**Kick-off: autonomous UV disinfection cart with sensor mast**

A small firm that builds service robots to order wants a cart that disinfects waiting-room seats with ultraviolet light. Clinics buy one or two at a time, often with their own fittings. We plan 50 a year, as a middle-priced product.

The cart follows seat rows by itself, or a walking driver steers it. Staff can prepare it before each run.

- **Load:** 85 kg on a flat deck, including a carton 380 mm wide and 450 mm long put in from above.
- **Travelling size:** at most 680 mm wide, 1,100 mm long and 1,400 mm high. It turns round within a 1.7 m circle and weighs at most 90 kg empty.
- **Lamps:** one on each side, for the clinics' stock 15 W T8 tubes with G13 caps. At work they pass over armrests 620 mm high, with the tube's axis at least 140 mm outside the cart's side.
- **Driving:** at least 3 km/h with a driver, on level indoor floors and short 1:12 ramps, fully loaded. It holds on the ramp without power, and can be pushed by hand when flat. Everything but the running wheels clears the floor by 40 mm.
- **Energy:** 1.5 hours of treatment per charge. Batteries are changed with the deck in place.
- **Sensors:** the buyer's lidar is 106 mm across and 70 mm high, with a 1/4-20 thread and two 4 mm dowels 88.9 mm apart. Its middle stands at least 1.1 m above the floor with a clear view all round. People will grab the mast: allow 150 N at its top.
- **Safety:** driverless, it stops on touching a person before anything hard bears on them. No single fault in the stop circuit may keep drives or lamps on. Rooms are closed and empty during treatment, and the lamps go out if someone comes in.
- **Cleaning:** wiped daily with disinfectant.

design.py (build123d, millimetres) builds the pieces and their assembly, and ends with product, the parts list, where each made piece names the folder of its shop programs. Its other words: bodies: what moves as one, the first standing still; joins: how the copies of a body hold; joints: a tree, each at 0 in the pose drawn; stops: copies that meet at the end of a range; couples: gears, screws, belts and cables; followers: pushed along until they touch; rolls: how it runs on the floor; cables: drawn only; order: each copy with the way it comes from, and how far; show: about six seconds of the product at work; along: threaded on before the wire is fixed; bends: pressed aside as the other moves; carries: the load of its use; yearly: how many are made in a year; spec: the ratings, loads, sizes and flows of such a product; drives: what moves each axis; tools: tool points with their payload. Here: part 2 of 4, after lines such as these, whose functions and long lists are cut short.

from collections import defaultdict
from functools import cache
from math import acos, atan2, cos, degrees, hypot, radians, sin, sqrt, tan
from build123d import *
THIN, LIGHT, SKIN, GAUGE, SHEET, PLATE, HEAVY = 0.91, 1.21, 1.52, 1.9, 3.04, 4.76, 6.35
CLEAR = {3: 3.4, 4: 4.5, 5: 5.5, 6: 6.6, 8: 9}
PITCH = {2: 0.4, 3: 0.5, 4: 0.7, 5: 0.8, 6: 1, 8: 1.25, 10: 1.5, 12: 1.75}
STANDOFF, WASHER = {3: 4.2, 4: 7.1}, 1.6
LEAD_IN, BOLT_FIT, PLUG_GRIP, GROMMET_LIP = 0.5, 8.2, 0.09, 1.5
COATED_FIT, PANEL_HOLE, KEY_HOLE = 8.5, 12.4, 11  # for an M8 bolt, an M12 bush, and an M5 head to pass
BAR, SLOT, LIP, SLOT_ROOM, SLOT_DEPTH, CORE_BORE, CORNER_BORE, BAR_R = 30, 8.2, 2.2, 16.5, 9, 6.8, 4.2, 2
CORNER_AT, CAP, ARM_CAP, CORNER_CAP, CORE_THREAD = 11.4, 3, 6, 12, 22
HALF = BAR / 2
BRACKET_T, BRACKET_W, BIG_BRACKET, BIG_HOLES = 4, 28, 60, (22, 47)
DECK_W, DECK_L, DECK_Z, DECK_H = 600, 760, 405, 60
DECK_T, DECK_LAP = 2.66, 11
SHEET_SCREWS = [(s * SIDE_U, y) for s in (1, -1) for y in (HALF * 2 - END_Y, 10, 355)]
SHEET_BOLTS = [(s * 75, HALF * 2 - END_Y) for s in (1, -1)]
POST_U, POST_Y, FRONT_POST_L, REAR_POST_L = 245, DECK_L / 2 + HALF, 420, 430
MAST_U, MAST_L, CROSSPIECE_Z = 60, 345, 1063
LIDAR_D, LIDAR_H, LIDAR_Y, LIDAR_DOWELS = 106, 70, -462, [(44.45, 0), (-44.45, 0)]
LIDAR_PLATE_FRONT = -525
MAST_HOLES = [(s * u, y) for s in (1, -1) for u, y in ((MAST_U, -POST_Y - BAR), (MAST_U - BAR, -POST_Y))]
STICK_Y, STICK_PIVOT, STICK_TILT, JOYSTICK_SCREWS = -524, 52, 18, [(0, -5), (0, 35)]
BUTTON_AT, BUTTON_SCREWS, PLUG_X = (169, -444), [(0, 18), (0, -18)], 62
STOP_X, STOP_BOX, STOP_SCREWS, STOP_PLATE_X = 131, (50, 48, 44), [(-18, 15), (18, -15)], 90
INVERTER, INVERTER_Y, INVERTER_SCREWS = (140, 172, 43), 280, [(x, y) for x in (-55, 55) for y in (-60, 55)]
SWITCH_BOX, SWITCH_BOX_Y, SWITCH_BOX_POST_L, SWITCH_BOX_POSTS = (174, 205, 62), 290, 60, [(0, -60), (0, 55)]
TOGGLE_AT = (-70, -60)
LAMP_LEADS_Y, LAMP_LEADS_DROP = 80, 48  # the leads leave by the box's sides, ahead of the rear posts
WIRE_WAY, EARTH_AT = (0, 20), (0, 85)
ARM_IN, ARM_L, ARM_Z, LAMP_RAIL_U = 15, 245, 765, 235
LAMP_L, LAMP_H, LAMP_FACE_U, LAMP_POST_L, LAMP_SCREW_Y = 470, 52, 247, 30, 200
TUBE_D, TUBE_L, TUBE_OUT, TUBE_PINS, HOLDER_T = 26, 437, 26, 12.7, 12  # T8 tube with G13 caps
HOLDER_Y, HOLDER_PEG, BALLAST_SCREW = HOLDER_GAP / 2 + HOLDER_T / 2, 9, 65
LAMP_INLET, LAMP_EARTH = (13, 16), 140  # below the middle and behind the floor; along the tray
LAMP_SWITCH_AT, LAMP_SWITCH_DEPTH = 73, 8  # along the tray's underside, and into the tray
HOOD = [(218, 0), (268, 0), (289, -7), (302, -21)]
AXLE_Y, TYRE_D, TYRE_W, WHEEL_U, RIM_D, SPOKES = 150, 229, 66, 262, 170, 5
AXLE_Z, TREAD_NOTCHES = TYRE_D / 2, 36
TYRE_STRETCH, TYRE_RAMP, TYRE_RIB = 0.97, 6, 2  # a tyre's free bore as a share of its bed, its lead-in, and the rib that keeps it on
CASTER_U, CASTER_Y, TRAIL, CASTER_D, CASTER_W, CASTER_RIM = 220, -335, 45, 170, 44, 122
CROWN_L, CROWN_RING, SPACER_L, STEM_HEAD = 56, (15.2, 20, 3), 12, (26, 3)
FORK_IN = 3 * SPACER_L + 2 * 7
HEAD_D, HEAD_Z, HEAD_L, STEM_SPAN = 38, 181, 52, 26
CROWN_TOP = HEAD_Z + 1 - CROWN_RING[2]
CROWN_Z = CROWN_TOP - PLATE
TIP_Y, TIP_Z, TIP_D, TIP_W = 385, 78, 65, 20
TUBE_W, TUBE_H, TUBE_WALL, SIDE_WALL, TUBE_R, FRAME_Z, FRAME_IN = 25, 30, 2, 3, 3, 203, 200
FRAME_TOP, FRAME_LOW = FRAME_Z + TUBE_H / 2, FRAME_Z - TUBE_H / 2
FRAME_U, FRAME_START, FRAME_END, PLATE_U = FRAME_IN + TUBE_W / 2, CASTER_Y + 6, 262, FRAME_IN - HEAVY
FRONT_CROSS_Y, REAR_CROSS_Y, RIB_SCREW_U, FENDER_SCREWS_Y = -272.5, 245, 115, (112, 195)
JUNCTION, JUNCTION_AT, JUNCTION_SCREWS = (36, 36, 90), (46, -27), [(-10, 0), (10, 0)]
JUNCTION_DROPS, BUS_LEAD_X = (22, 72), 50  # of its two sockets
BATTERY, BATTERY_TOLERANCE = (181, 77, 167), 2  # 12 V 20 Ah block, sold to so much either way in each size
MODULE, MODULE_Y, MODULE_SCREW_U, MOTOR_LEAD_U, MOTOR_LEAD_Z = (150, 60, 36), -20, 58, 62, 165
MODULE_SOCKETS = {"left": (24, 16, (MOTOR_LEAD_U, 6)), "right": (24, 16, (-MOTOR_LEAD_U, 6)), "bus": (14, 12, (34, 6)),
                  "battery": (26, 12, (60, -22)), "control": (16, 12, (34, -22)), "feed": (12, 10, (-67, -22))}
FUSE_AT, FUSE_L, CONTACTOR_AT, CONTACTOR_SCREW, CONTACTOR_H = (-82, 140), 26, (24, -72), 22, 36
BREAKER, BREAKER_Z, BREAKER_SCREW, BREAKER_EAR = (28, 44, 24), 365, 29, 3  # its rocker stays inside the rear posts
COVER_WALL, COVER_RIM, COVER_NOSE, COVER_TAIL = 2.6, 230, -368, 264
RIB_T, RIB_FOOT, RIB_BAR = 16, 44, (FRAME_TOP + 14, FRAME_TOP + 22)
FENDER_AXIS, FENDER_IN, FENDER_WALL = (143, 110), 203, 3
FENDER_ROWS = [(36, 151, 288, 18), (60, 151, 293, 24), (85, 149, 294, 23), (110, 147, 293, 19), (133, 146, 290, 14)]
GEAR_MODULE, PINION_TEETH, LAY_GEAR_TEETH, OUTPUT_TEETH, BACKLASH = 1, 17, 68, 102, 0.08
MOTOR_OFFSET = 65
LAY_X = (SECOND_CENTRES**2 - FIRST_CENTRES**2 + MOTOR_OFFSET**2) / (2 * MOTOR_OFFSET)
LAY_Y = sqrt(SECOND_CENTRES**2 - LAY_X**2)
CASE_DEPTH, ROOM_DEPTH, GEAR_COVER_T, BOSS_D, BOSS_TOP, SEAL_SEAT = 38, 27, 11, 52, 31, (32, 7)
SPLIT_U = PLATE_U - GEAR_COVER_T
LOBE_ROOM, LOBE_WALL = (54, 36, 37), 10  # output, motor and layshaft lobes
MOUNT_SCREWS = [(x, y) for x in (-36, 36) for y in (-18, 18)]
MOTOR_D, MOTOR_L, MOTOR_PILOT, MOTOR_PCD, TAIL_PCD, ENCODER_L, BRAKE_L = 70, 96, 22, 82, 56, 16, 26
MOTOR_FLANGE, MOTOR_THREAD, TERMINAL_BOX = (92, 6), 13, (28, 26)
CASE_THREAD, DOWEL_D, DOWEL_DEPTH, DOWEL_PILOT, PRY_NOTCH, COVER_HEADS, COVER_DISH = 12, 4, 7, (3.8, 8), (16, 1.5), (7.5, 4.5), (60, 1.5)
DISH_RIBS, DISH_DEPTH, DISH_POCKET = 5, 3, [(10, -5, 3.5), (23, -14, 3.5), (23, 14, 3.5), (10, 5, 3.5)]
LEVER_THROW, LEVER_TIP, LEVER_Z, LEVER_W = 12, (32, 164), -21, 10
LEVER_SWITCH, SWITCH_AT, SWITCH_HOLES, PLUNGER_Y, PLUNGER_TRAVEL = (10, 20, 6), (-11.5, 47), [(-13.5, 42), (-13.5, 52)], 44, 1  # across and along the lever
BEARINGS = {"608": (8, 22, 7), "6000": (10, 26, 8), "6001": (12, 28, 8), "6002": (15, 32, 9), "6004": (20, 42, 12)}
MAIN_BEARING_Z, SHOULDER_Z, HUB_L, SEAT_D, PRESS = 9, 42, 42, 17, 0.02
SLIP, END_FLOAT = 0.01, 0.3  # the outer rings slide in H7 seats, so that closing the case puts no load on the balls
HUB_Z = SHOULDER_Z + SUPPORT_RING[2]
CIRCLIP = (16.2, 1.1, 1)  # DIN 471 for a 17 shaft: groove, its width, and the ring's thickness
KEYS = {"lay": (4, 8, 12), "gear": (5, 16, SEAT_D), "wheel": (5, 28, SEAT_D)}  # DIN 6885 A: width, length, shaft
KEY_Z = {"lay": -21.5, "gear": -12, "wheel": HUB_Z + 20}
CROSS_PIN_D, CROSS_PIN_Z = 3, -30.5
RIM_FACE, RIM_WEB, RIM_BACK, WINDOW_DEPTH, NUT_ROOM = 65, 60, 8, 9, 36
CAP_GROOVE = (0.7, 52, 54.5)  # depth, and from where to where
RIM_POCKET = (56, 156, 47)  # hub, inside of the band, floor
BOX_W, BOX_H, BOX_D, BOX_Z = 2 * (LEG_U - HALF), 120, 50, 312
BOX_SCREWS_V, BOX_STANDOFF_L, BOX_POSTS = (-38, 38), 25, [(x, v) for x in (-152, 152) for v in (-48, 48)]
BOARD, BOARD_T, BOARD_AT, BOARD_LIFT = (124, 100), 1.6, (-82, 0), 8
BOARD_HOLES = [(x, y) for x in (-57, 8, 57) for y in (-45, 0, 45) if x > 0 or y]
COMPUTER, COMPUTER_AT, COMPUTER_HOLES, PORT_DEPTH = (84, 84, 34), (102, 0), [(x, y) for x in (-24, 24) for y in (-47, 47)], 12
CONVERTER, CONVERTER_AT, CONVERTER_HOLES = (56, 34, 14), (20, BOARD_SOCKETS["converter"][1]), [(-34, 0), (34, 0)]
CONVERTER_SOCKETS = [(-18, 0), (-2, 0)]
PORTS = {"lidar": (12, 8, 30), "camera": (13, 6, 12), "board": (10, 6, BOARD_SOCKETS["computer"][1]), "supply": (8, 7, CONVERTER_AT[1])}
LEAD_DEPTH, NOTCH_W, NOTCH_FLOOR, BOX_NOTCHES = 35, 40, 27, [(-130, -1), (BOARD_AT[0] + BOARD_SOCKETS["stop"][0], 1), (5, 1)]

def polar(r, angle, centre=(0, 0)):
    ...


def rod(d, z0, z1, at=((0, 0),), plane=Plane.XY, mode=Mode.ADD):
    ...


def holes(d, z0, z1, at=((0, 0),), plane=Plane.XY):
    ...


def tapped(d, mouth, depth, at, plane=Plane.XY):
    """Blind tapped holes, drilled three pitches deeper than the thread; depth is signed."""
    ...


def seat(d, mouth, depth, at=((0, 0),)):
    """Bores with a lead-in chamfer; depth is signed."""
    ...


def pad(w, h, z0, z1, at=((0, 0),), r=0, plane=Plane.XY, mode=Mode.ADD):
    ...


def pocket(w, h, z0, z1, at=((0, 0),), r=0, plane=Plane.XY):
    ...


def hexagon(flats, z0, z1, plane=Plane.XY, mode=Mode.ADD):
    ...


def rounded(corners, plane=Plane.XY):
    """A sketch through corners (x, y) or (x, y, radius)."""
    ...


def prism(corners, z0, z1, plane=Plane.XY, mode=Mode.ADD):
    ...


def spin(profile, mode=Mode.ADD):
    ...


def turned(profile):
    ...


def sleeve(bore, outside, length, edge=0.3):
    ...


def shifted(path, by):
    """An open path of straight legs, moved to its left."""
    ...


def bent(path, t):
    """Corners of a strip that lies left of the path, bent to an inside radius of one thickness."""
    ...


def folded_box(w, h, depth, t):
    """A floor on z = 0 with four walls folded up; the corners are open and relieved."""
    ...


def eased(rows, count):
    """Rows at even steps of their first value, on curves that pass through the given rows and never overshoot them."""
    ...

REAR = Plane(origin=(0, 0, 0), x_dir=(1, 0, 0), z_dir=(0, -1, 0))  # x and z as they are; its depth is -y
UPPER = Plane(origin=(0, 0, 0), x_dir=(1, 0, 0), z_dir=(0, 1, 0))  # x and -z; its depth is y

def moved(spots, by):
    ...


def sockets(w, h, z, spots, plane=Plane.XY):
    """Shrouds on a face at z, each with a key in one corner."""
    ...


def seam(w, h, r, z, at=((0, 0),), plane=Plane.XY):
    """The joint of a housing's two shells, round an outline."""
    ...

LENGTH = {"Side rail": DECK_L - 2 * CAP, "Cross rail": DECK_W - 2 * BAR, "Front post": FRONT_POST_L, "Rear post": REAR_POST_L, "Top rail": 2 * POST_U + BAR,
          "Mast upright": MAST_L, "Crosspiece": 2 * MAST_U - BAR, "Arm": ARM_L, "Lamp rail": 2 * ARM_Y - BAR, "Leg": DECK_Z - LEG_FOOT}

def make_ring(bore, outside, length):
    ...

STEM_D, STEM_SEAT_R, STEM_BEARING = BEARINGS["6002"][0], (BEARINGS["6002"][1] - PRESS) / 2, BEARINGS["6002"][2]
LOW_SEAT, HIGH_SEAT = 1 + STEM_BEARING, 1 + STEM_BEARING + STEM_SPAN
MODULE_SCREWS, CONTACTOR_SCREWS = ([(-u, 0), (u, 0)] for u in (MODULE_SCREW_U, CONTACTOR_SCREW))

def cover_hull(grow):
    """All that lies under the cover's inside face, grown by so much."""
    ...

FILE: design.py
def make_front_rib():
    """Two posts and a bar that bridges the battery strap's screw. Glued into the cover and screwed to a cross tube"""
    room, inner, outer = cover_hull(-0.1), RIB_SCREW_U - RIB_FOOT / 2, RIB_SCREW_U + RIB_FOOT / 2
    half = [(inner, RIB_BAR[0], 6), (inner, FRAME_TOP), (outer, FRAME_TOP), (outer, 320), (inner, 320), (inner, RIB_BAR[1], 6)]
    with BuildPart() as rib:
        prism(half + [(-c[0], *c[1:]) for c in half[::-1]], -FRONT_CROSS_Y - RIB_T / 2, -FRONT_CROSS_Y + RIB_T / 2, REAR)
        add(room, mode=Mode.INTERSECT)
        holes(6, FRAME_TOP, FRAME_TOP + 13, [(s * RIB_SCREW_U, FRONT_CROSS_Y) for s in (1, -1)])
    return rib.part


def make_cover_foot(side):
    """Glued into the cover beside its notch"""
    room, spot = cover_hull(-0.1), [(side * RIB_SCREW_U, REAR_CROSS_Y)]
    with BuildPart() as foot:
        pad(RIB_FOOT, RIB_T, FRAME_TOP, 320, spot, 3)
        add(room, mode=Mode.INTERSECT)
        holes(6, FRAME_TOP, FRAME_TOP + 13, spot)
    return foot.part


def fender_band(inset):
    sections = []
    for k, (angle, r, edge, lip) in enumerate(FENDER_ROWS):
        angle += {0: -2, len(FENDER_ROWS) - 1: 2}.get(k, 0) * bool(inset)
        radial = Vector(0, -cos(radians(angle)), sin(radians(angle)))
        plane = Plane((0, *FENDER_AXIS), (1, 0, 0), Vector(1, 0, 0).cross(radial))
        path = shifted([(FENDER_IN, r - 20), (FENDER_IN, r), (edge - 22, r - 1), (edge - 2, r - 0.55 * lip), (edge, r - lip)], -inset)
        floor = r - lip - 2 * inset
        sections.append(rounded([(path[0][0], floor), (*path[1], 7 - inset), (*path[2], 14 - inset), (*path[3], 5 - inset), (path[4][0], floor)], plane))
    with BuildPart() as band:
        loft(sections)
    return band.part


def make_fender(side):
    outside, inside, cover = fender_band(0), fender_band(FENDER_WALL), cover_hull(COVER_WALL + 1)
    with BuildPart() as fender:
        add(outside)
        add(inside, mode=Mode.SUBTRACT)
        for y in FENDER_SCREWS_Y:
            crown = FENDER_AXIS[1] + sqrt(FENDER_ROWS[3][1] ** 2 - (abs(y - FENDER_AXIS[0]) + 7) ** 2)
            rod(14, FRAME_TOP, crown - 1, [(FRAME_U - 0.5, y)])
        holes(6, FRAME_TOP, FRAME_TOP + 13, [(FRAME_U, y) for y in FENDER_SCREWS_Y])
        add(cover, mode=Mode.SUBTRACT)
        pocket(56, 200, 150, COVER_RIM + 1, [(FRAME_IN, -10)])
        pocket(56, 100, 150, FRAME_TOP + 1, [(FRAME_IN, 260)])
        if side < 0:
            mirror(about=Plane.YZ, mode=Mode.REPLACE)
    return fender.part


# ======== Gearmotor
def lobes(side):
    """Centres of wheel shaft, motor and layshaft."""
    return [(0, 0), (-side * MOTOR_OFFSET, 0), (-side * LAY_X, LAY_Y)]


def round_lobes(side, spots, out=LOBE_WALL / 2):
    """Places so far out from the case's inside, given as lobe and angle from the rear."""
    return [polar(LOBE_ROOM[k] + out, 90 + side * (a - 90), lobes(side)[k]) for k, a in spots]


def case_screws(side):
    return round_lobes(side, [(0, 65), (0, -5), (0, -80), (1, 245), (1, 165), (2, 115)])


def case_dowels(side):
    return round_lobes(side, [(0, 30), (1, 205)])


def pry_notches(side):
    return round_lobes(side, [(0, -45), (2, 140)], LOBE_WALL + PRY_NOTCH[0] / 4)


def motor_screws(centre=(0, 0)):
    return [polar(MOTOR_PCD / 2, a, centre) for a in (30, 150, 270)]


@cache
def case_outline(side):
    """A band round the three lobes."""
    circles = list(zip(lobes(1), [r + LOBE_WALL for r in LOBE_ROOM]))
    corners = []
    for (a, ra), (b, rb) in zip(circles, circles[1:] + circles[:1]):
        angle = degrees(atan2(b[1] - a[1], b[0] - a[0]) + acos((ra - rb) / hypot(b[0] - a[0], b[1] - a[1])))
        corners += [polar(ra, angle, a), polar(rb, angle, b)]
    with BuildSketch() as outline:
        Polygon(*corners[::-1], align=None)
        for centre, r in circles:
            with Locations(centre):
                Circle(r)
        if side < 0:
            mirror(about=Plane.YZ, mode=Mode.REPLACE)
    return outline.sketch


def make_gear_case(side):
    outline, (axle, motor, lay) = case_outline(side), lobes(side)
    with BuildPart() as case:
        extrude(outline, CASE_DEPTH, dir=(0, 0, -1))
        for centre, r in zip(lobes(side), LOBE_ROOM):
            holes(2 * r, -ROOM_DEPTH, 0, [centre])
        for centre, size in ((axle, "6001"), (lay, "6000")):
            _, outside, width = BEARINGS[size]
            seat(outside + SLIP, -ROOM_DEPTH, -width - END_FLOAT, [centre])
            holes(outside - 6, -ROOM_DEPTH - width - 1, 0, [centre])
        seat(MOTOR_PILOT, -CASE_DEPTH, CASE_DEPTH, [motor])
        tapped(5, -CASE_DEPTH, MOTOR_THREAD, motor_screws(motor))
        tapped(4, 0, -CASE_THREAD, case_screws(side))
        seat(DOWEL_D - PRESS, 0, -DOWEL_DEPTH, case_dowels(side))
        holes(DOWEL_PILOT[0], -DOWEL_PILOT[1], 0, case_dowels(side))
    return case.part


def make_gear_cover(side):
    outline, (axle, motor, lay), sector = case_outline(side), lobes(side), rounded(DISH_POCKET)
    _, main_seat, main_width = BEARINGS["6004"]
    _, lay_seat, lay_width = BEARINGS["6000"]
    with BuildPart() as cover:
        extrude(outline, GEAR_COVER_T, dir=(0, 0, 1))
        holes(COVER_DISH[0], GEAR_COVER_T - COVER_DISH[1], GEAR_COVER_T, [motor])
        with BuildSketch(Plane((*motor, GEAR_COVER_T - COVER_DISH[1] - DISH_DEPTH), (1, 0, 0), (0, 0, 1))):
            with PolarLocations(0, DISH_RIBS):
                add(sector)
        extrude(amount=DISH_DEPTH, mode=Mode.SUBTRACT)
        holes(PRY_NOTCH[0], 0, PRY_NOTCH[1], pry_notches(side))
        rod(BOSS_D, 0, BOSS_TOP)
        seat(main_seat + SLIP, 0, MAIN_BEARING_Z + main_width)
        holes(SEAL_SEAT[0] - 3, 0, BOSS_TOP)
        seat(SEAL_SEAT[0], BOSS_TOP, -SEAL_SEAT[1])
        seat(lay_seat + SLIP, 0, lay_width, [lay])
        holes(lay_seat - 6, 0, lay_width + 0.5, [lay])
        holes(6, 0, GEAR_COVER_T, MOUNT_SCREWS + [motor])
        holes(CLEAR[4], 0, GEAR_COVER_T, case_screws(side))
        holes(COVER_HEADS[0], GEAR_COVER_T - COVER_HEADS[1], GEAR_COVER_T, case_screws(side))
        seat(DOWEL_D + PRESS, 0, DOWEL_DEPTH, case_dowels(side))
        holes(DOWEL_PILOT[0], 0, DOWEL_PILOT[1], case_dowels(side))
    return cover.part


@cache
def gear_outline(teeth):
    """Involute spur teeth, 20 degrees, one of them on +x."""
    pitch = GEAR_MODULE * teeth / 2
    base, tip, root = pitch * cos(radians(20)), pitch + GEAR_MODULE, pitch - 1.25 * GEAR_MODULE
    involute = lambda r: degrees(tan(acos(base / r)) - acos(base / r))
    half = lambda r: 90 / teeth - degrees(BACKLASH / 2 / pitch) + involute(pitch) - involute(max(r, base))
    foot = max(root, base)
    radii = [foot + (tip - foot) * share for share in (0, 0.25, 0.6, 1)]
    edges = []
    for k in range(teeth):
        at = 360 * k / teeth
        point = lambda r, way: Vector(polar(r, at + way * half(r)))
        for way in (-1, 1):
            edges.append(Edge.make_spline([point(r, way) for r in radii]))
            if foot > root:
                edges.append(Edge.make_line(point(root, way), point(foot, way)))
        edges.append(Edge.make_three_point_arc(point(tip, -1), point(tip, 0), point(tip, 1)))
        edges.append(Edge.make_three_point_arc(point(root, 1), polar(root, at + 180 / teeth), polar(root, at + 360 / teeth - half(root))))
    return Face(Wire(edges))


def tip_r(teeth):
    return GEAR_MODULE * (teeth + 2) / 2


def hob(teeth, z0, z1):
    gaps = Face(Wire.make_circle(tip_r(teeth) + 1), [gear_outline(teeth).outer_wire()])
    extrude(Pos(0, 0, z0) * gaps, z1 - z0, dir=(0, 0, 1), mode=Mode.SUBTRACT)


def key_floor(name):
    w, _, shaft = KEYS[name]
    return shaft / 2 - w / 2 - 0.5


def keyseat(name):
    w, length, shaft = KEYS[name]
    with BuildSketch(Plane.YZ.offset(key_floor(name))) as slot:
        with Locations((0, KEY_Z[name])):
            SlotOverall(length, w, rotation=90)
    extrude(slot.sketch, shaft, dir=(1, 0, 0), mode=Mode.SUBTRACT)


def keyway_top(name):
    return key_floor(name) + KEYS[name][0] + 0.3


def keyway(name, z0, z1):
    pocket(keyway_top(name), KEYS[name][0], z0, z1, [(keyway_top(name) / 2, 0)])


INNER_END = -ROOM_DEPTH - BEARINGS["6001"][2]
PINION_FACE, LAY_GEAR_FACE, LAY_PINION_FACE, OUTPUT_FACE, OUTPUT_HUB = (-26.5, -15.5), (-26, -16), (-16, -1), (-14, -2), -22
PINION = [(4, -34, 0.3), (7, -34, 0.3), (7, PINION_FACE[0]), (tip_r(PINION_TEETH), PINION_FACE[0]), (tip_r(PINION_TEETH), PINION_FACE[1]), (4, PINION_FACE[1], 0.3)]
LAYSHAFT = [(0, INNER_END), (5, INNER_END, 0.5), (5, -ROOM_DEPTH), (6 + PRESS / 2, -ROOM_DEPTH, 0.4), (6 + PRESS / 2, LAY_PINION_FACE[0]), (tip_r(PINION_TEETH), LAY_PINION_FACE[0]),
            (tip_r(PINION_TEETH), LAY_PINION_FACE[1]), (6.5, LAY_PINION_FACE[1]), (6.5, 0), (5, 0), (5, 8, 0.5), (0, 8)]
LAY_GEAR = [(6, LAY_GEAR_FACE[0], 0.5), (tip_r(LAY_GEAR_TEETH), LAY_GEAR_FACE[0]), (tip_r(LAY_GEAR_TEETH), LAY_GEAR_FACE[1]), (6, LAY_GEAR_FACE[1], 0.5)]
OUTPUT_GEAR = [(SEAT_D / 2, OUTPUT_HUB, 0.5), (15, OUTPUT_HUB, 0.5), (15, OUTPUT_FACE[0], 1), (tip_r(OUTPUT_TEETH), OUTPUT_FACE[0]), (tip_r(OUTPUT_TEETH), OUTPUT_FACE[1]), (SEAT_D / 2, OUTPUT_FACE[1], 0.5)]
WHEEL_THREAD = (HUB_Z + HUB_L - 1, HUB_Z + HUB_L + 18)
WHEEL_SHAFT = [(0, INNER_END), (6, INNER_END, 0.5), (6, -ROOM_DEPTH), (7.5, -ROOM_DEPTH), (7.5, OUTPUT_HUB - 3), ((SEAT_D + PRESS) / 2, OUTPUT_HUB - 3, 0.5), ((SEAT_D + PRESS) / 2, OUTPUT_FACE[1]),
               (12.5, OUTPUT_FACE[1], 0.3), (12.5, MAIN_BEARING_Z, 0.3), (10, MAIN_BEARING_Z), (10, SHOULDER_Z, 0.3), (SEAT_D / 2 - 0.015, SHOULDER_Z), (SEAT_D / 2 - 0.015, WHEEL_THREAD[0], 0.5),
               (6, WHEEL_THREAD[0]), (6, WHEEL_THREAD[1], 1.1), (0, WHEEL_THREAD[1])]
RELIEF = 2.65


def make_pinion():
    with BuildPart() as pinion:
        spin(PINION)
        hob(PINION_TEETH, *PINION_FACE)
        holes(CROSS_PIN_D, -8, 8, [(0, CROSS_PIN_Z)], Plane.YZ)
    return pinion.part


def make_layshaft():
    with BuildPart() as shaft:
        spin(LAYSHAFT)
        hob(PINION_TEETH, *LAY_PINION_FACE)
        keyseat("lay")
    return shaft.part


def make_lay_gear():
    with BuildPart() as gear:
        spin(LAY_GEAR)
        hob(LAY_GEAR_TEETH, *LAY_GEAR_FACE)
        keyway("lay", *LAY_GEAR_FACE)
    return gear.part


def make_output_gear():
    with BuildPart() as gear:
        spin(OUTPUT_GEAR)
        hob(OUTPUT_TEETH, *OUTPUT_FACE)
        keyway("gear", OUTPUT_HUB, OUTPUT_FACE[1])
    return gear.part


def groove(root, outside, z0, z1):
    spin([(root / 2, z0), (outside / 2 + 0.1, z0), (outside / 2 + 0.1, z1), (root / 2, z1)], Mode.SUBTRACT)


def thread_relief(d, z):
    groove(d - 1.3 * PITCH[d] - 0.2, d, z, z + RELIEF)


def make_wheel_shaft():
    with BuildPart() as shaft:
        spin(WHEEL_SHAFT)
        thread_relief(12, WHEEL_THREAD[0])
        groove(CIRCLIP[0], SEAT_D, OUTPUT_HUB - CIRCLIP[1], OUTPUT_HUB)
        keyseat("gear")
        keyseat("wheel")
    return shaft.part


def make_shaft_seal():
    r, w = SEAL_SEAT[0] / 2, SEAL_SEAT[1]
    return turned([(r, 0, 0.5), (r, w), (11, w), (10, 2), (11.5, 1), (12.5, w - 1.5), (r - 1.5, w - 1.5), (r - 1.5, 0)])


TAIL_SCREWS = [polar(TAIL_PCD / 2, a) for a in (30, 150, 270)]


def make_motor_stator():
    """The face is z = 0: pilot, flange, end bells, magnet tube, two brush caps, and on top the terminal box for its own and the brake's lead."""
    r = MOTOR_D / 2
    with BuildPart() as stator:
        spin([(4.05, 3), (MOTOR_PILOT / 2 - 0.02, 3, 0.5), (MOTOR_PILOT / 2 - 0.02, 0), (r + 1, 0, 0.5), (r + 1, -14), (r, -14), (r, 24 - MOTOR_L), (r + 1, 24 - MOTOR_L), (r + 1, -MOTOR_L, 0.5),
              (4.05, -MOTOR_L), (4.05, 12 - MOTOR_L), (24, 12 - MOTOR_L), (24, -16), (4.05, -16)])
        for way in (1, -1):
            rod(15, way * (r - 2), way * (r + 4), [(0, 12 - MOTOR_L)], Plane.YZ)
        spin([(r, 0), (MOTOR_FLANGE[0] / 2, 0, 0.5), (MOTOR_FLANGE[0] / 2, -MOTOR_FLANGE[1], 0.5), (r, -MOTOR_FLANGE[1])])
        pad(*TERMINAL_BOX, r - 4, MOTOR_LEAD_Z - AXLE_Z + 8, [(0, MOTOR_L - TERMINAL_BOX[1] / 2)], 2, UPPER)
        holes(CLEAR[5], -MOTOR_FLANGE[1], 0, motor_screws())
        holes(4, -MOTOR_L, 11 - MOTOR_L, TAIL_SCREWS)
    return stator.part


def make_motor_rotor():
    nose, tail = CASE_DEPTH + PINION_FACE[1], -MOTOR_L - ENCODER_L - 12
    with BuildPart() as rotor:
        spin([(0, tail), (4, tail, 0.5), (4, 14 - MOTOR_L), (11, 14 - MOTOR_L), (11, 28 - MOTOR_L), (23.4, 28 - MOTOR_L, 4), (23.4, -18, 4), (4, -18), (4, nose, 0.5), (0, nose)])
        holes(CROSS_PIN_D, -5, 5, [(0, CASE_DEPTH + CROSS_PIN_Z)], Plane.YZ)
    return rotor.part


def make_encoder():
    with BuildPart() as housing:
        spin([(4.5, 0), (MOTOR_D / 2, 0, 0.5), (MOTOR_D / 2, -ENCODER_L, 0.5), (4.5, -ENCODER_L), (4.5, 3 - ENCODER_L), (22, 3 - ENCODER_L), (22, -3), (4.5, -3)])
        sockets(12, 10, MOTOR_D / 2 - 1, [(0, ENCODER_L / 2)], UPPER)
        holes(CLEAR[4], -ENCODER_L, 0, TAIL_SCREWS)
    return housing.part


def make_code_disc():
    return turned([(4, -4), (20, -4), (20, -5), (7, -5), (7, -12), (4, -12)])


LUG_Z = LEVER_Z + LEVER_SWITCH[2] / 2
LUG_HOLES = [polar(hypot(x, y), 90 + way * (degrees(atan2(-x, y)) + LEVER_THROW / 2)) for x, y in SWITCH_HOLES for way in (1, -1)]


def make_brake():
    """Its slot lets the freewheel lever swing. Its terminal box carries a lug, which takes the lever's switch on either side."""
    reach = MOTOR_D / 2 + 2
    left, right = 90 + LEVER_THROW / 2, 90 - LEVER_THROW / 2
    mouth = [polar(5, left + 90), polar(reach, left, polar(5, left + 90)), polar(reach, right, polar(5, right - 90)), polar(5, right - 90)]
    with BuildPart() as brake:
        spin([(4.5, 0), (MOTOR_D / 2, 0, 0.5), (MOTOR_D / 2, -BRAKE_L, 1.5), (0, -BRAKE_L), (0, -13), (23, -13), (23, -3), (4.5, -3)])
        pad(TERMINAL_BOX[0], -LUG_Z, MOTOR_D / 2 - 4, MOTOR_D / 2 + 10, [(0, -LUG_Z / 2)], 2, UPPER)
        pad(46, LEVER_SWITCH[1], LUG_Z, LUG_Z + 6, [(0, SWITCH_AT[1] - 1)], 3)
        holes(2, LUG_Z, LUG_Z + 6, LUG_HOLES)
        prism(mouth, LEVER_Z - 2, LEVER_Z + 2, mode=Mode.SUBTRACT)
        holes(25, LEVER_Z - 2, LEVER_Z + 2)
        rod(12, LEVER_Z - 2, LEVER_Z + 2)
        holes(CLEAR[4], -BRAKE_L, 0, TAIL_SCREWS)
    return brake.part


def make_brake_disc():
    return turned([(4, -4), (22, -4), (22, -8), (8, -8), (8, -11), (4, -11)])


def make_freewheel_lever():
    path = [(0, 0), polar(50, 90 + LEVER_THROW / 2), LEVER_TIP]
    with BuildPart() as lever:
        prism(shifted(path, LEVER_W / 2) + shifted(path, -LEVER_W / 2)[::-1], -1.9, 1.9)
        rod(24, -1.9, 1.9)
        holes(12.1, -2, 2)
        pad(16, 26, -5, 5, [LEVER_TIP], 6)
    return lever.part


def make_lever_switch():
    """It lies in series with the brake's coil, and is closed only while the lever is home and presses its plunger."""
    w, length, t = LEVER_SWITCH
    with BuildPart() as switch:
        pad(w, length, -t / 2, t / 2, [SWITCH_AT], 1)
        holes(2.4, -t / 2, t / 2, SWITCH_HOLES)
        holes(2.6, SWITCH_AT[0] + 1, 0, [(PLUNGER_Y, 0)], Plane.YZ)
    return switch.part


def make_switch_plunger():
    with BuildPart() as plunger:
        rod(2.5, SWITCH_AT[0] + 1, -LEVER_W / 2, [(PLUNGER_Y, 0)], Plane.YZ)
    return plunger.part


# ======== Wheels
RIM_R = RIM_D / 2
RIM = [(SEAT_D / 2, 0, 0.5), (RIM_POCKET[0] / 2, 0, 0.5), (RIM_POCKET[0] / 2, RIM_BACK), (RIM_R, RIM_BACK, 1), (RIM_R, 24), (RIM_R + TYRE_RIB, 28), (RIM_R + TYRE_RIB, 44), (RIM_R, 48), (RIM_R, RIM_FACE, 1.5),
       (RIM_R - 7, RIM_FACE), (RIM_R - 12, RIM_WEB), (NUT_ROOM / 2, RIM_WEB, 0.5), (NUT_ROOM / 2, HUB_L), (SEAT_D / 2, HUB_L, 0.5)]
RIM_KNURL = RIM[5][1], RIM[6][1]  # a straight knurl across the rib keys the tyre's bond
WINDOW = [(33, -6, 4), (69, -21, 4), (69, 21, 4), (33, 6, 4)]


def make_drive_rim():
    """z points outward from the hub's inner face."""
    window = rounded(WINDOW)
    with BuildPart() as rim:
        spin(RIM)
        spin([(RIM_POCKET[0] / 2, 0), (RIM_POCKET[1] / 2, 0), (RIM_POCKET[1] / 2, RIM_POCKET[2]), (RIM_POCKET[0] / 2, RIM_POCKET[2])], Mode.SUBTRACT)
        with BuildSketch(Plane.XY.offset(RIM_WEB - WINDOW_DEPTH)):
            with PolarLocations(0, SPOKES):
                add(window)
        extrude(amount=WINDOW_DEPTH + 1, mode=Mode.SUBTRACT)
        holes(NUT_ROOM + 2 * CAP_GROOVE[0], *CAP_GROOVE[1:])
        keyway("wheel", 0, HUB_L)
    return rim.part


def tyre(bed, outside, width, shoulder, grooves=(), notches=0):
    """Solid tyre, stretched onto a bed of (r, z). Its bore widens to the bed's size at each side; its middle plane is z = 0."""
    r, w, (bead, first), (_, last) = outside / 2, width / 2, bed[0], bed[-1]
    free = [(radius * TYRE_STRETCH, z) for radius, z in ((bead, first + TYRE_RAMP), *bed[1:-1], (bead, last - TYRE_RAMP))]
    with BuildPart() as rubber:
        revolve(rounded([bed[0], *free, bed[-1], (bead + 7, w, 8), (r, w, shoulder), (r, -w, shoulder), (bead + 7, -w, 8)], Plane.XZ), Axis.Z)
        for z in grooves:
            spin([(r - 2.5, z - 1), (r + 1, z - 1), (r + 1, z + 1), (r - 2.5, z + 1)], Mode.SUBTRACT)
        for way in (1, -1) if notches else ():
            wedge = extrude(rounded([(r + 0.5, way * (w - shoulder)), (r + 0.5, way * w), (r - 11, way * w)], Plane.XZ), 1.25, both=True, mode=Mode.PRIVATE)
            with PolarLocations(0, notches, 90 * way / notches):
                add(wedge, mode=Mode.SUBTRACT)
    return rubber.part


def make_drive_tyre():
    middle = WHEEL_U - SPLIT_U - HUB_Z
    bed = [(RIM_R, RIM_BACK + 1), *RIM[4:8], (RIM_R, RIM_FACE - 1.5)]
    return tyre([(r, z - middle) for r, z in bed], TYRE_D, TYRE_W, 17, (-13, 0, 13), TREAD_NOTCHES)


def make_hub_cap():
    """Six fingers snap into the rim's groove. Their barbs slope 45 degrees at the back, and a notch in the edge takes a screwdriver."""
    r, catch = NUT_ROOM / 2 - 0.1, CAP_GROOVE[2] - RIM_WEB - 0.1
    with BuildPart() as cap:
        with BuildSketch(Plane.XZ):
            with BuildLine():
                rim = Polyline((0, 3), (r - 1.1, 1), (r - 1.1, catch - 2.3), (r - 0.3, catch - 2.3), (r + 0.5, catch - 0.8), (r + 0.5, catch - 0.5), (r, catch), (r, 0), (27, 0), (27, 2.2))
                crown = TangentArc((0, 7), rim @ 1, tangent=(1, 0))
                Line(crown @ 0, rim @ 0)
            make_face()
        revolve(axis=Axis.Z)
        with BuildSketch():
            with PolarLocations(r, 6):
                Rectangle(6, 12)
        extrude(amount=-10, mode=Mode.SUBTRACT)
        pocket(10, 8, 0, 1.2, [(27, 0)])
    return cap.part


HUB_FACE, HUB_DISH, HUB_SEAT, CASTER_R = 20, SPACER_L / 2 + BEARINGS["608"][2], BEARINGS["608"][1] / 2 - 2 * PRESS, CASTER_RIM / 2
HALF_HUB = [(CASTER_R + TYRE_RIB, 5), (CASTER_R, 9), (CASTER_R, HUB_FACE, 1), (CASTER_R - 7, HUB_FACE), (CASTER_R - 14, HUB_DISH), (HUB_SEAT, HUB_DISH, 0.5), (HUB_SEAT, SPACER_L / 2), (9, SPACER_L / 2)]
CASTER_HUB = HALF_HUB + [(p[0], -p[1], *p[2:]) for p in HALF_HUB[::-1]]


def make_caster_hub():
    return turned(CASTER_HUB)


def make_caster_tyre():
    half = [(CASTER_R, HUB_FACE - 1), HALF_HUB[1], HALF_HUB[0]]
    return tyre([(r, -z) for r, z in half] + half[::-1], CASTER_D, CASTER_W, 15)


def make_fork_half(side):
    """On the swivel axis, at its height above the floor; the wheel trails toward +y."""
    u, top, axle, knee = FORK_IN / 2 + PLATE, CROWN_TOP, CASTER_D / 2, CROWN_Z - 16
    cheek = [(-CROWN_L / 2, top), (-CROWN_L / 2, 98, 40), (TRAIL - 10, axle - 22, 30), (TRAIL + 28, axle - 2, 18), (CROWN_L / 2, knee, 20), (CROWN_L / 2, top)]
    with BuildPart() as fork:
        prism(bent([(u, 40), (u, top), (0, top)], PLATE), -100, 100, REAR)  # a fork of two halves, welded along the crown
        prism(cheek, -u, u, Plane.YZ, Mode.INTERSECT)
        holes(COATED_FIT, -u, u, [(TRAIL, axle)], Plane.YZ)
        with BuildSketch(Plane.YZ):
            with Locations((2, 122)):
                SlotOverall(44, 15, rotation=-60)
        extrude(amount=u, mode=Mode.SUBTRACT)
        holes(CROWN_RING[0], CROWN_Z, top)
        if side < 0:
            mirror(about=Plane.YZ, mode=Mode.REPLACE)
    return fork.part


STEM_NUT = HEAD_Z + HIGH_SEAT + STEM_BEARING - CROWN_Z
STEM_THREAD = (STEM_NUT - 3, STEM_NUT + 8)
CASTER_STEM = [(0, -STEM_HEAD[1]), (STEM_HEAD[0] / 2, -STEM_HEAD[1], 0.5), (STEM_HEAD[0] / 2, 0), (STEM_D / 2 - 0.005, 0), (STEM_D / 2 - 0.005, STEM_THREAD[0], 0.5),
               (6, STEM_THREAD[0]), (6, STEM_THREAD[1], 1.1), (0, STEM_THREAD[1])]
STEM_SPACER, AXLE_SPACER, TIP_BUSH = sleeve(STEM_D + 0.5, 20, STEM_SPAN), sleeve(BOLT_FIT, 12, SPACER_L), sleeve(BOLT_FIT, 12, TIP_W + 0.5)

TIP_WHEEL = [(6.1, 0, 0.5), (TIP_D / 2, 0, 4), (TIP_D / 2, TIP_W, 4), (6.1, TIP_W, 0.5)]


def make_caster_stem():
    """Its head lies under the crown and is welded at the rim, away from the shank."""
    with BuildPart() as stem:
        spin(CASTER_STEM)
        thread_relief(12, STEM_THREAD[0])
    return stem.part


def make_stem_spacer():
    return turned(STEM_SPACER)


def make_axle_spacer():
    return turned(AXLE_SPACER)


def make_tip_bush():
    return turned(TIP_BUSH)


def make_tip_wheel():
    return turned(TIP_WHEEL)


def make_head_plug():
    return turned([(14, -6), (STEM_SEAT_R + PLUG_GRIP / 2, -6, 0.6), (STEM_SEAT_R + PLUG_GRIP / 2, 0), (HEAD_D / 2, 0), (HEAD_D / 2, 4, 2.5), (0, 4), (0, 1.8), (14, 1.8)])


# ======== Power and control
TERMINAL, BOOT = (78, 24), (18, 12)
CONTACTOR_POLES, COIL_SOCKET, POLE_H = [(8, -10), (8, 10)], (-9, 0), 6


def make_battery():
    with BuildPart() as battery:
        pad(*BATTERY[:2], 0, BATTERY[2], r=3)
        seam(*BATTERY[:2], 3, BATTERY[2] - 16)
        pocket(16, 50, BATTERY[2] - 32, BATTERY[2] - 18, [(s * BATTERY[0] / 2, 0) for s in (1, -1)], 3)  # finger grips
        pad(BOOT[0], BOOT[0], BATTERY[2], BATTERY[2] + BOOT[1], [(s * TERMINAL[0], TERMINAL[1]) for s in (1, -1)], 5)  # terminal boots
    return battery.part


def make_power_module():
    """Lies on z = 0, with fins and sockets on top"""
    w, length, h = MODULE
    with BuildPart() as module:
        pad(w, length, 0, h, r=4)
        pocket(3, length, h - 8, h, [(9 * k, 0) for k in range(-5, 3)])
        for wide, high, spot in MODULE_SOCKETS.values():
            sockets(wide, high, h, [spot])
        holes(5, 0, 11, MODULE_SCREWS)
    return module.part


def make_breaker():
    """Lies on z = 0, with y up; its leads come in from below"""
    w, h, d = BREAKER
    with BuildPart() as breaker:
        pad(w, 2 * BREAKER_SCREW + 14, 0, BREAKER_EAR, r=4)
        pad(w, h, 0, d, r=3)
        prism([(-14, d), (14, d), (14, d + 5, 2), (0, d + 2), (-14, d + 2, 1)], -9, 9, Plane.YZ)
        holes(CLEAR[6], 0, BREAKER_EAR, [(0, -BREAKER_SCREW), (0, BREAKER_SCREW)])
    return breaker.part


def make_fuse_holder():
    """The panel is z = 0, the body behind it."""
    return turned([(0, -FUSE_L), (7, -FUSE_L, 1), (7, 0), (6, 0), (6, 8), (5, 8), (5, 16, 1), (0, 16)])


def make_panel_nut(d, flats, high):
    with BuildPart() as nut:
        hexagon(flats, 0, high)
        holes(d, 0, high)
    return nut.part


def make_contactor():
    with BuildPart() as contactor:
        pad(2 * CONTACTOR_SCREW + 12, 30, 0, 8, r=4)
        pad(34, 40, 0, CONTACTOR_H, r=4)
        pad(16, 10, CONTACTOR_H, CONTACTOR_H + POLE_H, CONTACTOR_POLES, 2)
        sockets(10, 12, CONTACTOR_H, [COIL_SOCKET])
        holes(4, 0, 8, CONTACTOR_SCREWS)
    return contactor.part


def make_junction_box():
    """Hangs below z = 0. The joystick's bus comes in at its side and leaves at its back."""
    with BuildPart() as box:
        pad(*JUNCTION[:2], -JUNCTION[2], 0, r=5)
        fillet(box.edges().group_by(Axis.Z)[0], 3)
        sockets(14, 12, JUNCTION[0] / 2, [(0, -JUNCTION_DROPS[0])], Plane.YZ)
        sockets(14, 12, JUNCTION[1] / 2, [(BUS_LEAD_X - JUNCTION_AT[0], JUNCTION_DROPS[1])], UPPER)
        holes(4, -10, 0, JUNCTION_SCREWS)
    return box.part


BOX_STANDOFFS = moved(BOARD_HOLES, BOARD_AT) + moved(COMPUTER_HOLES, COMPUTER_AT) + moved(CONVERTER_HOLES, CONVERTER_AT)


def make_electronics_box():
    with BuildPart() as box:
        folded_box(BOX_W, BOX_H, BOX_D, SKIN)
        holes(STANDOFF[3], 0, SKIN, BOX_STANDOFFS)
        holes(STANDOFF[4], 0, SKIN, BOX_POSTS)
        pocket(NOTCH_W, 4 * SKIN, NOTCH_FLOOR, BOX_D, [(x, way * BOX_H / 2) for x, way in BOX_NOTCHES])
        holes(CLEAR[6], -BOX_W, BOX_W, [(v, HALF) for v in BOX_SCREWS_V], Plane.YZ)
    return box.part


def make_electronics_lid():
    with BuildPart() as lid:
        with BuildSketch():
            RectangleRounded(BOX_W - 1, BOX_H, 3)
            with Locations((COMPUTER_AT[0], 0), (BOARD_AT[0], 0)):
                with GridLocations(12, 0, 7, 1):
                    SlotOverall(70, 4, rotation=90, mode=Mode.SUBTRACT)
        extrude(amount=SKIN)
        holes(CLEAR[4], 0, SKIN, BOX_POSTS)
    return lid.part


def make_interface_board():
    with BuildPart() as board:
        pad(*BOARD, 0, BOARD_T)
        holes(3.2, 0, BOARD_T, BOARD_HOLES)
    return board.part


def make_computer():
    w, h, d = COMPUTER
    with BuildPart() as computer:
        pad(w - 24, h + 18, 0, 2, r=3)
        pad(w, h, 0, d, r=3)
        pocket(3.5, h, d - 9, d, [(7 * k, 0) for k in range(-3, 6)])
        for wide, high, v in PORTS.values():
            pocket(wide, high, -w / 2, PORT_DEPTH - w / 2, [(v, LEAD_DEPTH - BOARD_LIFT)], plane=Plane.YZ)
        holes(CLEAR[3], 0, 2, COMPUTER_HOLES)
    return computer.part


def make_converter():
    w, h, d = CONVERTER
    with BuildPart() as converter:
        pad(w + 20, 14, 0, 2, r=3)
        pad(w, h, 0, d, r=2)
        sockets(10, 12, d, CONVERTER_SOCKETS)
        holes(CLEAR[3], 0, 2, CONVERTER_HOLES)
    return converter.part


ROCKER_AT = (-12, 21)
SWITCH_BOX_SHIFT = (0, SWITCH_BOX_Y - INVERTER_Y)


def make_inverter():
    w, length, h = INVERTER
    with BuildPart() as inverter:
        pad(w, length, 0, h, r=3)
        for z in (12, 21, 30):
            pocket(3, length - 20, z - 1.5, z + 1.5, [(-w / 2, 0), (w / 2, 0)])
        pocket(12, 20, length / 2 - 6, length / 2, [ROCKER_AT], plane=REAR)
        holes(4, 0, 9, INVERTER_SCREWS)
        holes(4, h - 10, h, moved(SWITCH_BOX_POSTS, SWITCH_BOX_SHIFT))
    return inverter.part


def make_inverter_switch():
    with BuildPart() as rocker:
        prism([(-10, -6), (10, -6), (10, 5), (0, 2), (-10, 2)], -6, 6, Plane.YZ)
    return rocker.part


def make_switch_box():
    """Drawn open side up; it stands the other way over, turned about y."""
    w, length, h = SWITCH_BOX
    with BuildPart() as box:
        folded_box(w, length, h, THIN)
        holes(CLEAR[4], 0, THIN, SWITCH_BOX_POSTS + [EARTH_AT])
        holes(6.2, 0, THIN, [(-TOGGLE_AT[0], TOGGLE_AT[1])])
        holes(PANEL_HOLE, -w, w, [(LAMP_LEADS_Y, LAMP_LEADS_DROP)], Plane.YZ)
    return box.part


def make_switch_box_floor():
    with BuildPart() as floor:
        pad(SWITCH_BOX[0] - 3, SWITCH_BOX[1] - 3, 0, LIGHT, r=3)
        holes(CLEAR[4], 0, LIGHT, SWITCH_BOX_POSTS)
        holes(30, 0, LIGHT, [WIRE_WAY])
    return floor.part


def make_toggle_switch():
    with BuildPart() as toggle:
        pad(13, 8, -11, -THIN)
        pad(10, 0.8, -16, -11)
        rod(6, -THIN, 5)
        spin([(0, 5), (1.35, 5), (1.6, 14.5, 0.8), (0, 14.5)])
    return toggle.part


# ======== Deck sheet, sensors and controls
def make_deck_sheet():
    front = -DECK_L / 2 + BAR - DECK_LAP
    with BuildPart() as sheet:
        pad(DECK_W, DECK_L / 2 - front, 0, DECK_T, [(0, (DECK_L / 2 + front) / 2)], 3)
        holes(CLEAR[6], 0, DECK_T, SHEET_SCREWS + SHEET_BOLTS)
        holes(CLEAR[4], 0, DECK_T, moved(INVERTER_SCREWS, (0, INVERTER_Y)))
        holes(16, 0, DECK_T, [(WIRE_WAY[0], INVERTER_Y + WIRE_WAY[1])])
    return sheet.part


def make_lidar_plate():
    u, back = MAST_U + HALF, -POST_Y + HALF
    half = [(u, back, 2), (u, LIDAR_PLATE_FRONT + 25, 8), (u - 25, LIDAR_PLATE_FRONT, 8)]
    with BuildPart() as plate:
        prism(half + [(-x, y, r) for x, y, r in half[::-1]], 0, SHEET)
        holes(CLEAR[6], 0, SHEET, MAST_HOLES + [(0, LIDAR_Y)])
        holes(4.2, 0, SHEET, moved(LIDAR_DOWELS, (0, LIDAR_Y)))
    return plate.part


LIDAR_BAND = (14, 59)


def make_lidar_base():
    """Mounts by a 1/4-20 UNC thread and two dowels."""
    r = LIDAR_D / 2
    with BuildPart() as base:
        spin([(0, 0), (r, 0, 1), (r, LIDAR_BAND[0]), (6, LIDAR_BAND[0]), (6, 40), (0, 40)])
        rod(4, -3, 0, LIDAR_DOWELS)
        holes(6.35, 0, 9)
    return base.part


def make_lidar_window():
    return make_ring(LIDAR_D - 7, LIDAR_D - 1, LIDAR_BAND[1] - LIDAR_BAND[0])


def make_lidar_cap():
    with BuildPart() as cap:
        rod(LIDAR_D, LIDAR_BAND[1], LIDAR_H)
        fillet(cap.edges().group_by(Axis.Z)[-1], 5)
    return cap.part


def make_lidar_rotor():
    with BuildPart() as rotor:
        rod(86, LIDAR_BAND[0] + 0.1, LIDAR_BAND[1] - 0.1)
        holes(12.1, 0, 41)
        holes(26, 30, 45, [(-16, 37), (16, 37)], REAR)
    return rotor.part


def make_camera():
    with BuildPart() as camera:
        pad(50, 32, 0, 72, r=3)
        chamfer(camera.edges().group_by(Axis.Z)[-1], 1)
        seam(50, 32, 3, 4)
        pad(36, 8, -1.5, 0)
        rod(32, 16, 20, [(0, 25)], REAR)
        rod(28, 20, 31, [(0, 25)], REAR)
        rod(30, 23, 27, [(0, 25)], REAR)
        holes(20, 27, 31, [(0, 25)], REAR)
        holes(6, -1.5, 11)
    return camera.part


JOYSTICK_PLATE_W, JOYSTICK_PLATE_FRONT, JOYSTICK_BOLT_Y = 56, -545, -POST_Y - HALF - BIG_HOLES[0]
# Joystick: rows of y from the stick, half width, underside, top
JOYSTICK_ROWS = [(-42, 12, -8, 36), (-34, 23, -10, 52), (-20, 31, -12, 61), (0, 35, -12, 64), (30, 32, -12, 65), (52, 29, -6, 67), (78, 29, 28, 71), (112, 29, 50, 77), (136, 25, 64, 82), (146, 14, 71, 80)]
JOYSTICK_SEAM, CHARGING_SOCKET = [(-50, 31), (40, 38), (150, 76)], [(0, 14)]
KEYPAD, KEYPAD_PLANE, BOOT_SEAT = (38, 88), Plane((0, 86, 70.5), (1, 0, 0), (0, -sin(radians(10)), cos(radians(10)))), 62


def make_joystick_plate():
    back = -POST_Y + HALF
    with BuildPart() as plate:
        pad(JOYSTICK_PLATE_W, back - JOYSTICK_PLATE_FRONT, 0, PLATE, [(0, (back + JOYSTICK_PLATE_FRONT) / 2)], 5)
        holes(CLEAR[6], 0, PLATE, [(0, -POST_Y), (0, JOYSTICK_BOLT_Y)])
        holes(CLEAR[5], 0, PLATE, moved(JOYSTICK_SCREWS, (0, STICK_Y)))
    return plate.part


def joystick_shell(inset):
    sections, rows = [], eased(JOYSTICK_ROWS, 27)
    for k, (y, half, low, high) in enumerate(rows):
        r = 0.45 * min(2 * half, high - low, 0.45 * (high - low) + 8) - inset
        y, half, low, high = y + inset * (1 - 2 * k / (len(rows) - 1)), half - inset, low + inset, high - inset
        sections.append(rounded([(-half, low, r), (half, low, r), (half, high, r), (-half, high, r)], REAR.offset(-y)))
    with BuildPart() as shell:
        loft(sections)
    return shell.part


def joystick_seam():
    core = joystick_shell(0.7)
    with BuildPart() as joint:
        prism(JOYSTICK_SEAM + shifted(JOYSTICK_SEAM, 0.8)[::-1], -40, 40, Plane.YZ)
        add(core, mode=Mode.SUBTRACT)
    return joint.part


def make_joystick():
    shell, joint, gate = joystick_shell(0), joystick_seam(), 3 / cos(radians(STICK_TILT))
    with BuildPart() as housing:
        add(shell)
        add(joint, mode=Mode.SUBTRACT)
        rod(30, 20, 42.5, CHARGING_SOCKET, REAR)
        split(bisect_by=Plane.XY)
        pocket(*KEYPAD, 0, 10, r=14, plane=KEYPAD_PLANE)
        holes(44, BOOT_SEAT, 80)
        spin([(0, STICK_PIVOT), (gate, STICK_PIVOT), (gate + 12 * tan(radians(STICK_TILT)), STICK_PIVOT + 12), (0, STICK_PIVOT + 12)], Mode.SUBTRACT)
        with Locations((0, 0, STICK_PIVOT)):
            Sphere(8.1, mode=Mode.SUBTRACT)
        holes(5, 0, 10, JOYSTICK_SCREWS)
        holes(19, 30, 45, CHARGING_SOCKET, REAR)  # XLR
    return housing.part


def make_keypad():
    with BuildPart() as keypad:
        pad(*KEYPAD, 0, 2.5, r=14)
        rod(11, 2.5, 3.3, [(-8, -28), (8, -28), (0, -8), (0, 30)])
        pocket(26, 8, 2, 2.5, [(0, 12)], 2)
    return keypad.part


def make_stick():
    """Its pivot is the origin."""
    with BuildPart() as stick:
        Sphere(8)
        revolve(rounded([(0, 0), (3, 0), (3, 41), (5.5, 41), (7.5, 56, 20), (6.5, 72, 5), (0, 72)], Plane.XZ), Axis.Z)
    return stick.part


def make_stick_boot():
    folds = [(21, 0), (13, 4), (20, 8), (12, 12), (19.5, 17), (8, 24), (4.5, 30)]
    return turned(folds + [(r - 1.5, z) for r, z in folds[::-1]])


def make_cable_plug():
    """In-line bus plug in a saddle that is screwed to a slot at z = 0."""
    with BuildPart() as plug:
        pad(44, 14, 0, SHEET, [(14, 0)], 3)
        pad(20, 10, 0, 8, [(26, 0)])
        rod(15, 14, 84, [(0, 11)], Plane.YZ)
        holes(CLEAR[6], 0, SHEET)
    return plug.part


def make_plug_ring():
    return make_ring(15, 19, 12)


def make_button_plate():
    back, front = -POST_Y + HALF, BUTTON_AT[1] - 30
    with BuildPart() as plate:
        pad(30, back - front, 0, PLATE, [(0, (back + front) / 2)], 4)
        holes(CLEAR[6], 0, PLATE, [(0, -POST_Y)])
        holes(CLEAR[4], 0, PLATE, moved(BUTTON_SCREWS, (0, BUTTON_AT[1])))
    return plate.part


def make_start_button():
    with BuildPart() as button:
        rod(78, 0, 17)
        fillet(button.edges().group_by(Axis.Z)[-1], 5)
        groove(76.6, 78, 3.5, 4.3)
        holes(4, 35, 40, [(-12, 8), (12, 8)], REAR)
        holes(4, 0, 8, BUTTON_SCREWS)
    return button.part


STOP_PLATE_SCREWS, STOP_HEADS = [(STOP_PLATE_X - STOP_X, z) for z in (-HALF, HALF)], 4.5


def make_stop_plate():
    left, right = STOP_PLATE_X - STOP_X - 12, STOP_BOX[0] / 2
    with BuildPart() as plate:
        pad(right - left, 52, 0, PLATE, [((left + right) / 2, 0)], 3)
        holes(CLEAR[6], 0, PLATE, STOP_PLATE_SCREWS)
        holes(4, 0, PLATE, STOP_SCREWS)
    return plate.part


def make_stop_box():
    w, h, d = STOP_BOX
    with BuildPart() as box:
        pad(w, h, 0, d, r=3)
        chamfer(box.edges().group_by(Axis.Z)[-1], 1)
        seam(w, h, 3, d - 10)
        gland = Plane((w / 2, 0, d / 2), (0, 1, 0), (1, 0, 0))
        hexagon(19, 0, 5, gland)
        rod(17, 5, 20, plane=gland)
        holes(CLEAR[4], 0, d, STOP_SCREWS)
        lid_screws = [(-x, y) for x, y in STOP_SCREWS]
        holes(7.6, d - STOP_HEADS, d, STOP_SCREWS + lid_screws)
        rod(6, d - STOP_HEADS, d - 1.5, lid_screws)
        pocket(6, 1, d - 2.5, d, lid_screws)
    return box.part


def make_stop_collar():
    return turned([(0, 0), (16, 0), (16, 2), (11, 3), (11, 9), (0, 9)])


def make_stop_button():
    with BuildPart() as button:
        rod(34, 9, 21)
        fillet(button.edges().group_by(Axis.Z)[-1], 5)
    return button.part


# ======== Lamps
LAMP_DEPTH = THIN + LAMP_POST_L
HOLDER_SPOTS = [(way * HOLDER_Y, 0) for way in (1, -1)]
BALLAST_SPOTS = [(way * BALLAST_SCREW, 0) for way in (1, -1)]
TRAY_EARTH, BACK_EARTH = (LAMP_EARTH, -LAMP_INLET[0]), (LAMP_EARTH, LAMP_INLET[0])


def make_lamp_tray():
    """Its floor faces the tube; +y is up. Each end takes the gland on one side of the cart, and a blind grommet on the other."""
    hangers = [(way * LAMP_SCREW_Y, LAMP_FACE_U - LAMP_RAIL_U) for way in (1, -1)]
    with BuildPart() as tray:
        folded_box(LAMP_L, LAMP_H, LAMP_DEPTH, THIN)
        holes(CLEAR[3], 0, THIN, HOLDER_SPOTS + BALLAST_SPOTS)
        holes(5.2, 0, THIN, [(x, way * HOLDER_PEG) for x, _ in HOLDER_SPOTS for way in (1, -1)])
        holes(CLEAR[6], -LAMP_H, 0, hangers, REAR)
        holes(PANEL_HOLE, 0, LAMP_H, hangers, REAR)  # for the key
        holes(PANEL_HOLE, 0, LAMP_H, [(LAMP_SWITCH_AT, LAMP_INLET[1])], REAR)
        holes(PANEL_HOLE, -LAMP_L, LAMP_L, [(-LAMP_INLET[0], LAMP_INLET[1])], Plane.YZ)
        holes(CLEAR[4], 0, THIN, [TRAY_EARTH])
    return tray.part


def make_lamp_back():
    with BuildPart() as back:
        pad(LAMP_L, LAMP_H, 0, THIN, r=2)
        holes(CLEAR[3], 0, THIN, HOLDER_SPOTS)
        holes(CLEAR[4], 0, THIN, [BACK_EARTH])
    return back.part


def make_lamp_hood():
    with BuildPart() as hood:
        prism(bent(HOOD[::-1], LIGHT), -LAMP_L / 2, LAMP_L / 2, REAR)
        fillet(hood.edges().filter_by(lambda edge: abs(edge.length - LIGHT) < 1e-3), 6)
        holes(CLEAR[6], -LIGHT, 0, [(LAMP_RAIL_U, way * LAMP_SCREW_Y) for way in (1, -1)])
    return hood.part


def make_lamp_holder():
    """G13 push-in holder: each pin slides along a slot and snaps between the barbs of a spring finger."""
    face, pins = HOLDER_T / 2, [TUBE_OUT + way * TUBE_PINS / 2 for way in (1, -1)]
    with BuildPart() as holder:
        prism([(-15, 0), (15, 0), (15, TUBE_OUT + 15, 14), (-15, TUBE_OUT + 15, 14)], -face, face, Plane.YZ)
        pocket(30, 2.5, face - 7.5, face, [(0, z) for z in pins], plane=Plane.YZ)
        pocket(30, 1.2, face - 9.5, face, [(0, z + way * 2.65) for z in pins for way in (1, -1)], plane=Plane.YZ)
        rod(1.2, face - 7.5, face, [(y, z + way * 1.45) for y in (-1.2, 1.2) for z in pins for way in (1, -1)], Plane.YZ)
        holes(16, -face, 0.8 - face, [(0, TUBE_OUT)], Plane.YZ)
        rod(6, -face, 0.8 - face, [(0, TUBE_OUT)], Plane.YZ)
        rod(5, -2.5, 0, [(0, -HOLDER_PEG), (0, HOLDER_PEG)])
        holes(3, 0, 8)
    return holder.part


def make_uv_tube():
    end = TUBE_L / 2
    with BuildPart() as tube:
        spin([(0, -end), (TUBE_D / 2, -end, 1.5), (TUBE_D / 2, end, 1.5), (0, end)])
        rod(2.4, -end - 7, end + 7, [(-TUBE_PINS / 2, 0), (TUBE_PINS / 2, 0)])
    return tube.part


def make_lamp_switch():
    """Latching push switch; the panel is z = 0, the bush behind it."""
    return turned([(0, -LAMP_SWITCH_DEPTH), (6, -LAMP_SWITCH_DEPTH, 0.5), (6, 0), (9.5, 0), (9.5, 3.5, 1), (6, 3.5), (6, 5, 0.5), (0, 5)])


def make_ballast():
    with BuildPart() as ballast:
        pad(2 * BALLAST_SCREW + 20, 30, 0, 22, r=2)
        holes(3, 0, 8, BALLAST_SPOTS)
    return ballast.part


# ======== Where every copy stands, in the order of assembly
# Screws and nuts that aren't turned by hand and have no locknut get threadlocker.
# The gear cases close on liquid gasket, and the screws that reach their grease get thread sealant
X, Y, Z = Vector(1, 0, 0), Vector(0, 1, 0), Vector(0, 0, 1)
SIDES = {1: "left", -1: "right"}
places, bodies, joins, order = defaultdict(list), defaultdict(list, frame=[]), [], []
bars, named = {}, {}


def at(origin, z=Z, x=None):
    return Plane(origin, x if x is not None else X if abs(z.X) < 0.5 else Y, z).location


def up(place):
    return place.z_axis.direction


def put(piece, place, body="frame"):
    places[piece].append(place)
    bodies[body].append(f"{piece}-{len(places[piece])}")
    return bodies[body][-1]


def step(steps, copies, way=None, travel=0, **more):
    steps.append({"put": copies, **({"from": [round(v, 4) for v in way], "travel": travel} if way is not None else {}), **more})


def fit(steps, piece, spots, way=None, travel=0, body="frame", to=None, how="press"):
    """Copies that go in together, each joined to the copy named."""
    copies = [put(piece, place, body) for place in (spots if isinstance(spots, list) else [spots])]
    step(steps, copies, way, travel)
    joins.extend([copy, host, how] for copy in copies for host in (to if isinstance(to, list) else [to] if to else []))
    return copies if isinstance(spots, list) else copies[0]


def group(steps, name, inner, way, travel):
    steps.append({"group": name, "steps": inner})
    step(steps, ["@" + name], way, travel)


def screws(steps, size, spots, body="frame", aside=None, deep=0):
    """Screws come along their axis, to a seat that lies so deep; those in a bracket come to it from the open side."""
    clear = int(size.split("x")[-1]) + 4 + deep
    fit(steps, size, spots, up(spots[0]), clear, body)
    if aside is not None:
        by_path(steps, up(spots[0]) * clear, aside * 30)


def on(place, spots, z, flip=False):
    return [place * Location((x, y, z), (180 if flip else 0, 0, 0)) for x, y in spots]


def by_path(steps, *moves):
    """The last step goes round something: its moves, from its place outward."""
    steps[-1] = {"put": steps[-1]["put"], "path": [list(move) for move in moves]}


def earth_screw(steps, place, body="frame"):
    """Through thin sheet on z = 0; the nut, inside, holds the earth wire's ring."""
    screws(steps, "Button screw M4x8", on(place, [(0, 0)], 0, True), body)
    fit(steps, "Locknut M4", place * Pos(0, 0, THIN), up(place), 10, body)


def gland(steps, place, body="frame"):
    fit(steps, "Gland", place, up(place), 12, body)
    fit(steps, "Gland nut", on(place, [(0, 0)], -THIN, True), -up(place), 8, body)


def bearing(steps, size, place, way, travel, body, housing=None, shaft=None):
    """Its outer ring is pressed into a housing on the frame, or its inner ring onto a shaft; the other ring slides."""
    outer, inner = put(f"Bearing {size} outer ring", place), put(f"Bearing {size} inner ring", place, body)
    step(steps, [outer, inner], way, travel)
    joins.append([outer, housing, "press"] if housing else [inner, shaft, "press"])


def bar(steps, piece, start, along, way, travel, x=None, caps=(), cap="End cap", body="frame"):
    """A profile, which is loaded with its slot nuts and capped before it is fitted."""
    inner, nuts = [], []
    copy = fit(inner, piece, at(start, along, x), body=body)
    bars[copy] = along, nuts
    step(inner, nuts, along, LENGTH[piece])
    ends = [at(Vector(start) + along * LENGTH[piece] * end, along * (2 * end - 1), x) for end in caps]
    named[copy] = [fit(inner, cap, end, up(end), 10, body, None if cap == "Arm cap" else copy) for end in ends]
    for end in ends if cap == "Arm cap" else ():
        fit(inner, "Cap screw", end * Pos(0, 0, ARM_CAP), up(end), 24, body)
    group(steps, copy + " with nuts", inner, way, travel)
    return copy
